We need a rain flap for upright exhaust pipes on tractors and stationary engines. It's a hinged cap that the gas blows open and that drops shut on its own when the engine stops, so rain, leaves and birds stay out. It lives outdoors in soot and nobody will ever oil it. Plan on 50,000 a year in this size.

The pipe is the standard 50 mm outside; with rust and paint, expect 49.5 to 50.5 mm. The top 70 mm is plain straight tube with nothing around it. Customers fit the cap themselves with ordinary hand tools, no drilling or welding, and must be able to turn the opening away from the driver first. Once fixed it has to hold against a 100 N pull upwards. The lid has to reach at least 5 mm past the pipe all round, with all the play in the hinge taken up.

Small engines hardly blow at idle, so the lid must start to lift with no more than 0.3 N pushing up at its middle. Under load it should open at least 70 degrees, and it must still fall shut from there with a sooty hinge. The lid can reach 400 °C. Branches catch these things, so a 50 N sideways knock on the moving parts mustn't bend anything. Shut, keep it within 175 mm front to back and 75 mm wide, to clear what's around it on the bonnet. I'd like it under 250 g, because it shakes on the end of a thin pipe.

# The design

**What the brief comes down to**

Two demands pull against each other. The lid must lift at 0.3 N, yet shut itself from 70 degrees or more against soot. The rest is a clamp that people tighten by feel, and a hinge that runs dry near a 400 °C lid.

Heights below are from the lower edge of the clamp. The pipe's mouth is at 37.5 mm. Front is the clamp side, rear the hinge side.

**Lifting at 0.3 N and still falling shut**

| Option | Result |
|---|---|
| Plain hinged lid | A 1.5 mm lid weighs 42 g, or 0.41 N: too heavy. At 1 mm it is 0.27 N, which leaves almost nothing for an arm |
| Lid balanced by a spring | The spring sits in heat and soot, and any force it loses changes the lift |
| Lid with a counterweight tail | Balance comes from steel alone and doesn't drift. Chosen |

The arm is two 1 mm plates, face to face, running from the lid past the pivot into a broad tail. The pivot is 47.5 mm behind the pipe axis.

- Shut: the lid gives 42 g × 47.5 mm forwards. The plates give 81 g × 10.5 mm backwards. The difference is 1,140 g·mm, or 11.2 N·mm, so lift starts at 11.2 / 47.5 = 0.24 N.
- Friction: the flap weighs 137 g. At a friction coefficient of 0.5 on a 3.15 mm radius, that is 2.1 N·mm.
- Fully open, at 78 degrees: the centre of mass is still 4.2 mm in front of the pivot, which gives 5.6 N·mm to close.

Pivot height settles that last figure. The pivot stands 15 mm above the mouth. Lowered 4.3 mm in the same flap, it would have the centre of mass straight above it at full opening, and the lid would stay up. Lid thickness matters too: with this tail, a 1 mm lid would leave about 2.2 N·mm, hardly more than the friction.

The open stop is a heel on the tail's lower edge. It lands flat on the bracket's web, which is backed by the band over the lower 3.4 mm of the contact.

**A pivot loose enough for soot**

The fit is loose on purpose: 0.3 mm on the diameter and 0.9 mm sideways. If the plates ran straight on the pin, their bearing would be 5 mm wide, and the lid's centre could swing 47.5 × 0.3 / 5 = 2.9 mm each way. A 22.1 mm bush, nearly filling the 23 mm between the cheeks, cuts that to 0.6 mm.

The pin is a shoulder rivet. Its 6 mm shank ends against the far cheek, and only the 4.5 mm tip is upset, so riveting can't squeeze the cheeks onto the bush.

**Gripping the pipe without folding the ears**

| Option | Result |
|---|---|
| Sleeve with set screws | Dents a thin pipe and holds at a few points |
| Split band with plain flat ears | A 26 × 2 mm ear folds at 26 × 2² / 4 × 355 / 11 mm = 0.8 kN |
| Split band with trough ears | Flanges stand on the pipe and take the lever. Chosen |

An M6 bolt at 3 Nm pulls about 3 / (0.2 × 0.006) = 2.5 kN. The ears' turned-in flanges end in toes that bear on the pipe just behind the bolt. Moments about the neck put about 1.2 times the bolt's force into it, mostly as tension: 3.0 kN over 11 × 2 mm, or 136 MPa.

The slack bore is 50.8 mm, which passes a 50.5 mm pipe. Closing onto 49.5 mm takes π × 1.3 = 4.1 mm of circumference, and the toes are 20 mm apart. The ring wraps 4.6 rad. With only 1 kN of tension left in it and friction of 0.15, it holds 690 N.

**Carrying the pivot**

A U-shaped bracket has its web against the back of the band and two cheeks standing up behind the lid. It is a separate piece, welded to the band. Sloping ledges on the cheeks catch the lid's rim after 3.5 degrees of droop when the cap is off the pipe. On the pipe, the rim stays 1.3 mm clear of the bracket.

**Shedding water**

The lid is 65 mm across. Its 55 mm flat lies on the mouth and its rim hangs 3 mm below it, outside the pipe and the band's ring. Metal on metal keeps rain out but isn't gas-tight.

**Pieces and processes at 50,000 a year**

| Piece | Material | Process, and what it asks |
|---|---|---|
| Band | S355 strip, 2 mm | Compound die, then multi-slide: 3 mm inside radii, a round-ended slot where each flange parts from the ring |
| Bracket | S355 strip, 2 mm | Compound die, then folded: 3 mm inside radii |
| Lid | DC01, 1.5 mm | Blanked, drawn once, trimmed: round shoulder, wall flaring to the mouth |
| Arm plates, 2 | S355 strip, 1 mm | Left and right progressive dies: 45 degree boss walls, feet wide enough for weld spots |
| Bush | Sintered bronze with graphite | Pressed and sintered: wall 2.9 mm for 22.1 mm of length |
| Rivet | Stainless 304 | Cold headed, upset at assembly |

The bolt (M6 × 50), nut and two washers are bought. The stack is 40 mm over the ears, 3.2 mm of washers and 5.2 mm of nut, so 1.6 mm of thread shows with the band slack. The made pieces are finished in black silicone exhaust paint. The bush's bore and the rivet's shank stay bare.

**Order of assembly**

1. Press the bush into the far plate, press on the near plate, and spot weld the plates together.
2. Spot weld the lid under the arm's feet, located from the bush's bore.
3. Weld the bracket's folds to the band, opposite the split.
4. Paint and bake both weldments.
5. Lower the flap between the cheeks, push the rivet through from the near side and upset its tip.
6. Fit washers, bolt and nut.

**Check against the brief**

| Target | Verdict |
|---|---|
| Pipe 49.5 to 50.5 mm, hand tools, free to turn | Bore and turning met: 50.8 mm slack bore, two 10 mm spanners. Tightening by feel missed, and to be tested: the ears yield near 3.6 Nm, or 2.7 Nm on a slick thread |
| Top 70 mm of pipe | Met: the tail swings to 54 mm below the mouth |
| 100 N pull | Met by calculation when cold: 690 N at 1 kN of ring tension. 100 N needs about 0.15 kN; what heat leaves is to be tested |
| Lid 5 mm past the pipe | Met: 5.8 mm on the largest pipe with all side play taken up |
| Lift at 0.3 N | Not shown for every lid: 0.24 N, or 0.28 N with the friction above, at nominal sheet thickness. A lid 0.07 mm too thick uses up the rest, so the sheet tolerances, and the tail's weight to suit, have to be worked out before release |
| Opens 70 degrees | The stop allows 78; whether the gas lifts it past 70 is to be tested |
| Falls shut when sooty | Met by calculation in still air: 5.6 against 2.1 N·mm; real soot to be tested |
| 400 °C lid | Paint is rated for 600 °C; bush and zinc-plated fasteners to be tested |
| 50 N sideways | Not yet shown, and to be tested, hot as well. At the front of the rim it bends the arm's neck to about 165 MPa, against 355 cold, if the two plates act as one. Slipping freely between their spot welds, they would see up to 330 MPa, so the spots must be placed to prevent that. A bracket of 1.5 mm strip would see an estimated 270 MPa from a knock on the tail; the front of the rim has a longer lever, 80 mm from the pivot against 57.5, so it might yield there, at 270 × 80 / 57.5 = 376 MPa. The 2 mm strip brings that to 376 × 1.5 / 2 = 282 MPa at most, for about 18 g more |
| 175 × 75 mm | Met: 155 × 65 |
| Under 250 g | Missed: about 306 g |
| Years without oil | To be tested |

The mass is the price of a 2 mm band that takes the bolt, a 2 mm bracket that takes the branch and a lid heavy enough to shut. A question for the buyer: can the thin pipe carry 306 g?

Other weak spots:

- A steady wind of about 6 m/s into the raised lid may hold it open (an estimate). The buyer must say in what wind it has to shut, and the pivot must be raised to suit: each millimetre adds about 1.3 N·mm.
- The ears are expected to yield above about 3 kN. At 4 Nm the bolt already pulls 3.3 kN, and on a slick thread (0.15 in place of 0.2) 3 Nm does too, so the instructions say 2 Nm, though a plain spanner can't measure it. That pulls 1.7 to 2.2 kN, still over the 1 kN reckoned for the grip. A nut whose outer hexagon shears off at about 2 Nm must replace the plain one; it has to be made to order, costs more and gauges only the first fitting. In steel, a neck that shears there would be only about 0.1 mm thick round an M6 thread, so its material and shape have to be worked out with the maker. The toes may also mark a thin pipe: the buyer must name the thinnest wall, so that the dent can be worked out.
- Paint creeps only part-way into the welded laps, so their middles stay bare. A weathering test has to settle whether the laps need a coat before welding.

I haven't yet put the shearing nut into the model below. It holds up the release, and so do the sheet tolerances, the placing of the arm's spot welds and the buyer's answers on mass, wind and pipe wall.

design.py (build123d, millimetres) builds the pieces and their assembly, and ends with product, the parts list, where each made piece names the folder of its shop programs. Its other words: bodies: what moves as one, the first standing still; joins: how the copies of a body hold; joints: a tree, each at 0 in the pose drawn; holds_by: the pair that keeps a setting, or hand, or load; stops: copies that meet at the end of a range; order: each copy with the way it comes from, and how far; show: about six seconds of the product at work; stands: false if it is held, hung or bolted down; mounted: what a wall, door or bench holds; set: formed after fitting; part_of: the larger machine; yearly: how many are made in a year; spec: the ratings, loads, sizes and flows of such a product.

FILE: design.py
"""Exhaust rain cap: a counterweighted lid that the gas lifts and its own weight shuts."""
from math import acos, atan2, cos, degrees, radians, sin, sqrt, tan

from build123d import *


# Band: the pipe stands up through it to the underside of the lid
PIPE_D = 50  # standard 50 mm exhaust tube, outside
BAND_R = PIPE_D / 2 + 0.4  # bore with the bolt slack
BAND_T, BAND_H = 2, 26
BAND_OUT = BAND_R + BAND_T

# Ears: troughs whose turned-in flanges stand on the pipe, so that the bolt pulls the strip and can't fold it.
# The flanges are bent and parted from the ring by a slot, not drawn out of it as a closed cup
SEAT_Y, EAR_FLAT, EAR_BEND_R = 20, 13, 1.5 * BAND_T  # outer face, and its height between the flanges
NOSE_X, EAR_H = -40, 27  # from the side, an ear is cut to half an oval
FLANGE_ANGLE, RELIEF = 75, BAND_T
STEP_X, STEP_Y, SADDLE_Y = -28.5, 13, 10  # each flange steps in to a toe, whose rear edge is the saddle

BOLT_D, BOLT_L, BOLT_HOLE, FLATS, BOLT_HEAD_H = 6, 50, 6.6, 10, 4
BOLT_X, BOLT_Z = -31, BAND_H / 2
NUT_H = 5.2  # ISO 4032
WASHER_D, WASHER_HOLE, WASHER_T = 12, 6.4, 1.6  # ISO 7089

# Lid; lid and arm are sized as they lie level on the pipe
LID_D, LID_H, LID_TOP = 65, 4.5, 39
LID_FLAT_D, LID_SHOULDER_R, LID_SLOPE = 55, 5, 65
LID_T = 1.5  # heavy enough to shut the flap from full open against a sooted pivot
DROOP = 3.5  # off the pipe the lid sinks this far, onto a ledge of each cheek; on the pipe it stays 1.3 clear of the bracket

# Bracket
BRACKET_T, BRACKET_BEND_R = 2, 3  # 1.5 strip might yield when a branch knocks the front of the lid
CHEEK_GAP, CHEEK_W, CHEEK_H, CHEEK_R, CHEEK_CUT = 23, 31, 68, 15, 16
CHEEK_Y = CHEEK_GAP / 2 + BRACKET_T
WEB_Z, WEB_WRAP = 3.5, 14  # the web lies on the band for this angle each way
PIVOT_X, PIVOT_Z = 47.5, CHEEK_H - CHEEK_W / 2
CHEEK_FRONT, CHEEK_REAR = PIVOT_X - CHEEK_W / 2, PIVOT_X + CHEEK_W / 2

# Pivot: one bush, tight in the arm, turns on a shoulder rivet
HEAD_D, HEAD_H, DOME_R, RIVET_EDGE_R = 14, 8.5, 6.8, 0.3
RIVET_D, TIP_D, RIVET_PLAY = 6, 4.5, 0.2  # shank, tip, and their play in the cheeks
SHANK_L = CHEEK_GAP + BRACKET_T  # the shoulder bears on the far cheek, so riveting can't pinch the bush
TIP_L, UPSET_D, UPSET_H = 5.5, 7, 2.4  # the tip is upset on the far cheek
PLAY, SIDE_PLAY = 0.3, 0.9  # loose, for soot
BOSS_D, BOSS_H, BOSS_HOLE = 18, 1.5, 12  # the small radii that the embossing tool leaves are not drawn
BUSH_D, BUSH_L, BUSH_LEAD = BOSS_HOLE + 0.08, CHEEK_GAP - SIDE_PLAY, 0.4  # a press fit in the shaved holes of both bosses
COLLAR_D, COLLAR_L = 15.5, 2 * BOSS_H - 0.3  # shut in between the bosses, too thin to hold the plates apart

# Arm plates
ARM_T, ARM_BEND_R = 1, 1.5
ROOT = ARM_BEND_R + ARM_T  # the foot's bend ends this far from the lid and from the middle
FOOT_X0, FOOT_X1, FOOT_W, FOOT_SWEEP = -12, 11, 14.5, 7.5
SPOTS, SPOT_D, SPOT_DENT = [(-11, 9), (-1, 9)], 4.5, 0.1  # the dents that the welding electrode leaves in each foot
TAIL_Z0, TAIL_Z1 = 33, 84
OPEN, HEEL_X = 78, 74  # this far above level the heel lies flat on the web

# Middle radii of the curves, and where the flat ear and the flat cheek begin
RING_MID, EAR_MID, EAR_Y = BAND_R + BAND_T / 2, EAR_BEND_R + BAND_T / 2, SEAT_Y - BAND_T / 2
EAR_ANGLE = degrees(acos((EAR_Y + EAR_MID) / (RING_MID + EAR_MID)))
EAR_X = -(RING_MID + EAR_MID) * sin(radians(EAR_ANGLE))
SLOT_X = EAR_X - RELIEF
WEB_MID, CHEEK_MID, WEB_TURN = BAND_OUT + BRACKET_T / 2, BRACKET_BEND_R + BRACKET_T / 2, radians(WEB_WRAP)
WEB_RUN = (CHEEK_GAP / 2 - BRACKET_BEND_R - (WEB_MID + CHEEK_MID) * sin(WEB_TURN)) / cos(WEB_TURN)
CHEEK_X = (WEB_MID + CHEEK_MID) * cos(WEB_TURN) - WEB_RUN * sin(WEB_TURN)


def ledge(x):
    """Height of the sloping ledge on a cheek's front edge: it lies on a line through the pivot, so the lid's rim lands square on it."""
    rim_x = sqrt(LID_D**2 - CHEEK_GAP**2) / 2
    return PIVOT_Z - (PIVOT_X - x) * tan(atan2(PIVOT_Z - LID_TOP + LID_H, PIVOT_X - rim_x) + radians(DROOP))


def heel(x):
    """Height of the arm's lower edge between the cheeks."""
    return PIVOT_Z - (PIVOT_X - BAND_OUT - BRACKET_T) / sin(radians(OPEN)) - (x - PIVOT_X) / tan(radians(OPEN))


# Outlines: each corner has two coordinates and a radius
ARM_UNDERSIDE = [(FOOT_X1, LID_TOP + ROOT, 0), (FOOT_X1 + 2.5, 44, 6), (22, 46.5, 12), (30.5, 42.5, 8), (37, heel(37), 4), (HEEL_X, heel(HEEL_X), 1), (HEEL_X + 1, TAIL_Z0, 2)]
ARM_TAIL = [(114.5, TAIL_Z0, 3), (109, TAIL_Z1, 1.5)]
ARM_NOSE = [(51, TAIL_Z1, 3), (-4.5, 57.5, 3), (FOOT_X0, LID_TOP + ROOT, 0)]
FOOT = [(FOOT_X0, ROOT, 0), (FOOT_X0 - FOOT_SWEEP, FOOT_W, 1), (FOOT_X1 - FOOT_SWEEP, FOOT_W, 1), (FOOT_X1, ROOT, 0)]
EAR_PLAN = [(SLOT_X, SEAT_Y, 0), (NOSE_X - 1, SEAT_Y, 0), (NOSE_X - 1, STEP_Y, 0), (STEP_X, STEP_Y, 1), (STEP_X, SADDLE_Y, 1),
            (-sqrt(BAND_R**2 - SADDLE_Y**2), SADDLE_Y, 1), (SLOT_X, sqrt(BAND_R**2 - SLOT_X**2), 0)]
CHEEK = [(CHEEK_X, WEB_Z, 0), (CHEEK_REAR - CHEEK_CUT, 0, 3), (CHEEK_REAR, CHEEK_CUT, 3), (CHEEK_REAR, CHEEK_H, CHEEK_R), (CHEEK_FRONT, CHEEK_H, CHEEK_R),
         (CHEEK_FRONT, ledge(CHEEK_FRONT), 1), (CHEEK_X, ledge(CHEEK_X), 0)]

ON_BASE = (Align.CENTER, Align.CENTER, Align.MIN)
TO_NEAR, TO_FAR = (90, 0, 0), (-90, 0, 0)  # these turn a z axis toward -y and +y


def rounded(corners):
    """A polygon with its corners rounded."""
    with BuildSketch() as shape:
        Polygon(*[corner[:2] for corner in corners], align=None)
        for x, y, radius in corners:
            if radius:
                fillet(shape.vertices().sort_by_distance((x, y, 0))[0], radius)
    return shape.sketch


def hexagon(height):
    """A chamfered bolt head or nut blank."""
    with BuildPart() as blank:
        Cylinder(FLATS * 0.58, height, align=ON_BASE)
        chamfer(blank.edges().filter_by(GeomType.CIRCLE), 0.6)
        with BuildSketch():
            RegularPolygon(FLATS / 2, 6, major_radius=False)
        extrude(amount=height, mode=Mode.INTERSECT)
    return blank.part


def ear_faces():
    """The middle surface of the far ear, above the bolt: its face, a bend and a flange."""
    with BuildLine(Plane.YZ) as section:
        face = Line((EAR_Y, 0), (EAR_Y, EAR_FLAT / 2))
        bend = JernArc(face @ 1, face % 1, EAR_MID, FLANGE_ANGLE)
        PolarLine(bend @ 1, EAR_Y, 90 + FLANGE_ANGLE)
    with BuildPart() as outline:
        extrude(rounded(EAR_PLAN), BAND_H, both=True)
        with BuildSketch(Plane.XZ):
            with Locations((EAR_X, 0)):
                Ellipse(EAR_X - NOSE_X, EAR_H / 2)
        extrude(amount=BAND_H, both=True, mode=Mode.INTERSECT)
    return [(Face.extrude(edge, (NOSE_X - 1, 0, 0)) & outline.part).face() for edge in section.edges()]


def half_ear():
    """The far ear above the bolt, with its saddle and the neck that joins it to the ring."""
    faces = ear_faces()
    with BuildPart() as ear:
        thicken(faces, BAND_T / 2, both=True)
        Cylinder(BAND_R, 2 * BAND_H, mode=Mode.SUBTRACT)
        with BuildSketch(Plane.XZ.offset(-EAR_Y)):
            with Locations((SLOT_X + RELIEF / 2, 0)):
                Rectangle(RELIEF, EAR_FLAT / 2, align=(Align.CENTER, Align.MIN))
            with Locations((SLOT_X + RELIEF / 2, EAR_FLAT / 2)):
                Circle(RELIEF / 2, mode=Mode.SUBTRACT)
        extrude(amount=BAND_T / 2, both=True)
    return ear.part


def make_band():
    """A split ring with two ears, which the bolt draws together."""
    ear = half_ear()
    with BuildPart() as band:
        with BuildSketch():
            with BuildLine():
                ring = CenterArc((0, 0), RING_MID, 0, 90 + EAR_ANGLE)
                JernArc(ring @ 1, ring % 1, EAR_MID, -EAR_ANGLE)
            trace(line_width=BAND_T)
        extrude(amount=BAND_H, dir=(0, 0, 1))
        with Locations((0, 0, BOLT_Z)):
            add([ear, ear.mirror(Plane.XY)])
        with Locations(Location((BOLT_X, SEAT_Y, BOLT_Z), TO_FAR)):
            Hole(BOLT_HOLE / 2)
        mirror(about=Plane.XZ)
    return band.part


def make_bracket():
    """A U: the web follows the back of the band, and the two cheeks carry the rivet."""
    with BuildPart() as bracket:
        with BuildSketch(Plane.XY.offset(WEB_Z)):
            with BuildLine():
                web = CenterArc((0, 0), WEB_MID, 0, -WEB_WRAP)
                run = PolarLine(web @ 1, WEB_RUN, direction=web % 1)
                JernArc(run @ 1, run % 1, CHEEK_MID, 90 + WEB_WRAP)
            trace(line_width=BRACKET_T)
        extrude(amount=ledge(CHEEK_X) - WEB_Z, dir=(0, 0, 1))
        with BuildSketch(Plane.XZ.offset(CHEEK_GAP / 2)):
            add(rounded(CHEEK))
        extrude(amount=BRACKET_T, dir=(0, -1, 0))
        mirror(about=Plane.XZ)
        with Locations(Location((PIVOT_X, -CHEEK_Y, PIVOT_Z), TO_NEAR)):  # the near cheek takes the shank, the far one the tip
            CounterBoreHole((TIP_D + RIVET_PLAY) / 2, (RIVET_D + RIVET_PLAY) / 2, SHANK_L / 2)
    return bracket.part


def make_lid():
    """The flat lies on the mouth of the pipe, and the rim sheds rain outside it."""
    with BuildPart() as lid:
        with BuildSketch(Plane.XZ):
            with BuildLine():
                top = Line((0, -LID_T / 2), (LID_FLAT_D / 2, -LID_T / 2))
                shoulder = JernArc(top @ 1, top % 1, LID_SHOULDER_R - LID_T / 2, -LID_SLOPE)
                PolarLine(shoulder @ 1, LID_H, -LID_SLOPE)
            trace(line_width=LID_T)
            Rectangle(LID_D, 2 * LID_H, mode=Mode.INTERSECT)  # the trimmed rim
        revolve()
    return lid.part


def make_far_arm():
    """Half of the arm: a foot on the lid, a boss at the pivot and a tail as counterweight."""
    with BuildPart() as arm:
        with BuildSketch(Plane.XZ):
            add(rounded(ARM_UNDERSIDE + ARM_TAIL + ARM_NOSE))
        extrude(amount=ARM_T, dir=(0, 1, 0))
        with BuildSketch(Plane.YZ.offset(FOOT_X0)):
            with BuildLine():
                CenterArc((ROOT, LID_TOP + ROOT), ROOT - ARM_T / 2, 180, 90)
            trace(line_width=ARM_T)
        extrude(amount=FOOT_X1 - FOOT_X0, dir=(1, 0, 0))
        with BuildSketch(Plane.XY.offset(LID_TOP)):
            add(rounded(FOOT))
        extrude(amount=ARM_T, dir=(0, 0, 1))
        with BuildSketch(Plane.XY.offset(LID_TOP + ARM_T)):
            with Locations(*SPOTS):
                Circle(SPOT_D / 2)
        extrude(amount=-SPOT_DENT, mode=Mode.SUBTRACT)
        for y, mode in (ARM_T, Mode.ADD), (0, Mode.SUBTRACT):
            with Locations(Location((PIVOT_X, y, PIVOT_Z), TO_FAR)):
                Cone(BOSS_D / 2 + BOSS_H, BOSS_D / 2, BOSS_H, align=ON_BASE, mode=mode)
        with Locations(Location((PIVOT_X, ARM_T + BOSS_H, PIVOT_Z), TO_FAR)):
            Hole(BOSS_HOLE / 2)
    return arm.part


def make_near_arm():
    return make_far_arm().mirror(Plane.XZ)


def make_bush():
    """Reaches from cheek to cheek; the arm plates are pressed on from both ends, over the collar."""
    with BuildPart() as bush:
        Cylinder(BUSH_D / 2, BUSH_L)
        chamfer(bush.edges().filter_by(GeomType.CIRCLE), BUSH_LEAD)
        Cylinder(COLLAR_D / 2, COLLAR_L)
        Hole((RIVET_D + PLAY) / 2)
    return bush.part


def make_rivet(upset=True):
    """A dome head on the near cheek, a shank for the bush, and a thinner tip that is upset on the far cheek."""
    end_d, end_l, end_r = (UPSET_D, UPSET_H, 1) if upset else (TIP_D, TIP_L, RIVET_EDGE_R)
    with BuildPart() as rivet:
        with BuildSketch(Plane.XZ):
            add(rounded([(0, 0, 0), (HEAD_D / 2, 0, RIVET_EDGE_R), (HEAD_D / 2, HEAD_H, DOME_R), (0, HEAD_H, 0)]))
            Rectangle(RIVET_D / 2, SHANK_L, align=(Align.MIN, Align.MAX))
            Rectangle(TIP_D / 2, 2 * CHEEK_Y, align=(Align.MIN, Align.MAX))
            with Locations((0, -2 * CHEEK_Y)):
                add(rounded([(0, 0, 0), (0, -end_l, 0), (end_d / 2, -end_l, end_r), (end_d / 2, 0, 0)]))
        revolve()
    return rivet.part


def make_bolt():
    with BuildPart() as bolt:
        Cylinder(BOLT_D / 2, BOLT_L, align=(Align.CENTER, Align.CENTER, Align.MAX))
        chamfer(bolt.edges().sort_by(Axis.Z)[0], 0.6)
        add(hexagon(BOLT_HEAD_H))
    return bolt.part


def make_nut():
    with BuildPart() as nut:
        add(hexagon(NUT_H))
        Hole(BOLT_D / 2)
    return nut.part


def make_washer():
    with BuildPart() as washer:
        Cylinder(WASHER_D / 2, WASHER_T, align=ON_BASE)
        Hole(WASHER_HOLE / 2)
    return washer.part


if __name__ == "__main__":
    washer = make_washer()
    pivot = Location((PIVOT_X, 0, PIVOT_Z))
    at_rest = pivot * Rotation(0, -DROOP, 0) * pivot.inverse()
    assembly = Compound(children=[
        Location((0, 0, 0)) * make_band(),  # Band-1
        Location((0, 0, 0)) * make_bracket(),  # Bracket-1
        at_rest * Location((0, 0, LID_TOP)) * make_lid(),  # Lid-1
        at_rest * make_near_arm(),  # Near arm-1
        at_rest * make_far_arm(),  # Far arm-1
        Location((PIVOT_X, 0, PIVOT_Z), TO_NEAR) * make_bush(),  # Bush-1
        Location((PIVOT_X, -CHEEK_Y, PIVOT_Z), TO_NEAR) * make_rivet(),  # Rivet-1
        Location((BOLT_X, -SEAT_Y, BOLT_Z), TO_NEAR) * washer,  # Washer-1
        Location((BOLT_X, SEAT_Y, BOLT_Z), TO_FAR) * washer,  # Washer-2
        Location((BOLT_X, -SEAT_Y - WASHER_T, BOLT_Z), TO_NEAR) * make_bolt(),  # Clamp bolt-1
        Location((BOLT_X, SEAT_Y + WASHER_T, BOLT_Z), TO_FAR) * make_nut(),  # Clamp nut-1
    ])

BLACK = "#30302e paint"  # a baked silicone exhaust paint for 600 C
STRIP = "structural steel S355"  # as thin strip, its cold-forming grade HC340LA
product = {
    "name": "Exhaust rain cap, 50 mm",
    "yearly": 50000,
    "pieces": {
        "Band": {"folder": "band", "material": STRIP, "finish": BLACK},
        "Bracket": {"folder": "bracket", "material": STRIP, "finish": BLACK},
        "Lid": {"folder": "lid", "material": "steel DC01", "finish": BLACK},
        "Near arm": {"folder": "near_arm", "material": STRIP, "finish": BLACK},
        "Far arm": {"folder": "far_arm", "material": STRIP, "finish": BLACK},
        "Bush": {"folder": "bush", "material": "sintered bronze", "finish": BLACK},  # with graphite and no oil
        "Rivet": {"folder": "rivet", "material": "stainless steel 304", "finish": BLACK, "set": True},  # its shank is the journal, and runs dry and bare
        "Clamp bolt": {"bought": f"ISO4017 M{BOLT_D}x{BOLT_L}", "finish": "zinc steel"},
        "Clamp nut": {"bought": f"ISO4032 M{BOLT_D}", "finish": "zinc steel"},
        "Washer": {"bought": f"ISO7089 M{BOLT_D}", "finish": "blackened steel"},  # black zinc plate
    },
    "bodies": {
        "clamp": ["Band-1", "Bracket-1", "Rivet-1", "Clamp bolt-1", "Clamp nut-1", "Washer-1", "Washer-2"],
        "flap": ["Lid-1", "Near arm-1", "Far arm-1", "Bush-1"],
    },
    "joins": [
        ["Bracket-1", "Band-1", "weld"],  # a MIG bead 20 long down each fold, so that each cheek is held at its root
        ["Near arm-1", "Far arm-1", "weld"],  # three spots in the nose and four in the tail, which also shut the collar of the bush in
        ["Near arm-1", "Lid-1", "weld"],  # two spots on each foot, in a fixture that places the lid from the bore of the bush
        ["Far arm-1", "Lid-1", "weld"],
        ["Bush-1", "Near arm-1", "press"],
        ["Bush-1", "Far arm-1", "press"],
        ["Rivet-1", "Bracket-1", "stake"],
    ],
    "joints": [
        {"name": "lift", "type": "hinge", "on": "clamp", "moves": "flap", "at": [PIVOT_X, 0, PIVOT_Z], "axis": [0, 1, 0], "range": [0, DROOP + OPEN], "holds_by": "load"},
    ],
    "stops": [
        {"joint": "lift", "at": 0, "between": ["Lid-1", "Bracket-1"]},  # only off the pipe: in use the mouth of the pipe stops the lid first, at DROOP
        {"joint": "lift", "at": DROOP + OPEN, "between": ["Near arm-1", "Bracket-1"]},  # the heels of both plates meet the web
    ],
    "order": [  # both weldments are painted before they are riveted together
        {"put": ["Band-1"]},
        {"put": ["Bracket-1"], "from": [1, 0, 0], "travel": 20},
        {"group": "flap", "steps": [
            {"put": ["Far arm-1"]},
            {"put": ["Bush-1"], "from": [0, -1, 0], "travel": 20},
            {"put": ["Near arm-1"], "from": [0, -1, 0], "travel": 25},
            {"put": ["Lid-1"], "from": [0, 0, -1], "travel": 20},
        ]},
        {"put": ["@flap"], "from": [0, 0, 1], "travel": 45},
        {"put": ["Rivet-1"], "from": [0, -1, 0], "travel": 40},
        {"put": ["Washer-1"], "from": [0, -1, 0], "travel": 10},
        {"put": ["Clamp bolt-1"], "from": [0, -1, 0], "travel": 60},
        {"put": ["Washer-2"], "from": [0, 1, 0], "travel": 15},
        {"put": ["Clamp nut-1"], "from": [0, 1, 0], "travel": 15},
    ],
    "show": [
        {"move": {"lift": 35}, "seconds": 0.8},
        {"move": {"lift": 15}, "seconds": 0.6},
        {"move": {"lift": 30}, "seconds": 0.6},
        {"move": {"lift": DROOP + OPEN}, "seconds": 1.5},
        {"move": {"lift": 60}, "seconds": 0.8},
        {"move": {"lift": 0}, "seconds": 1.7},
    ],
    "stands": False,
    "mounted": ["Band-1"],  # by its own grip on the pipe
    "part_of": "tractor exhaust pipe",
    "spec": {
        "size": [155, LID_D, None],
        "grams": 306,
        "hot": {"Lid-1": 400},
        "loads": [
            {"on": "Bracket-1", "newtons": 100, "way": [0, 0, 1]},  # a pull along the pipe
            {"joint": "lift", "newtons": 100},  # a hand against the stops
            {"on": "Lid-1", "newtons": 50, "way": [0, 1, 0], "at": [0, -LID_D / 2, LID_TOP - LID_H]},  # a branch from the side
            {"on": "Near arm-1", "newtons": 50, "way": [0, 1, 0], "at": [105, -ARM_T, 60]},
        ],
    },
}
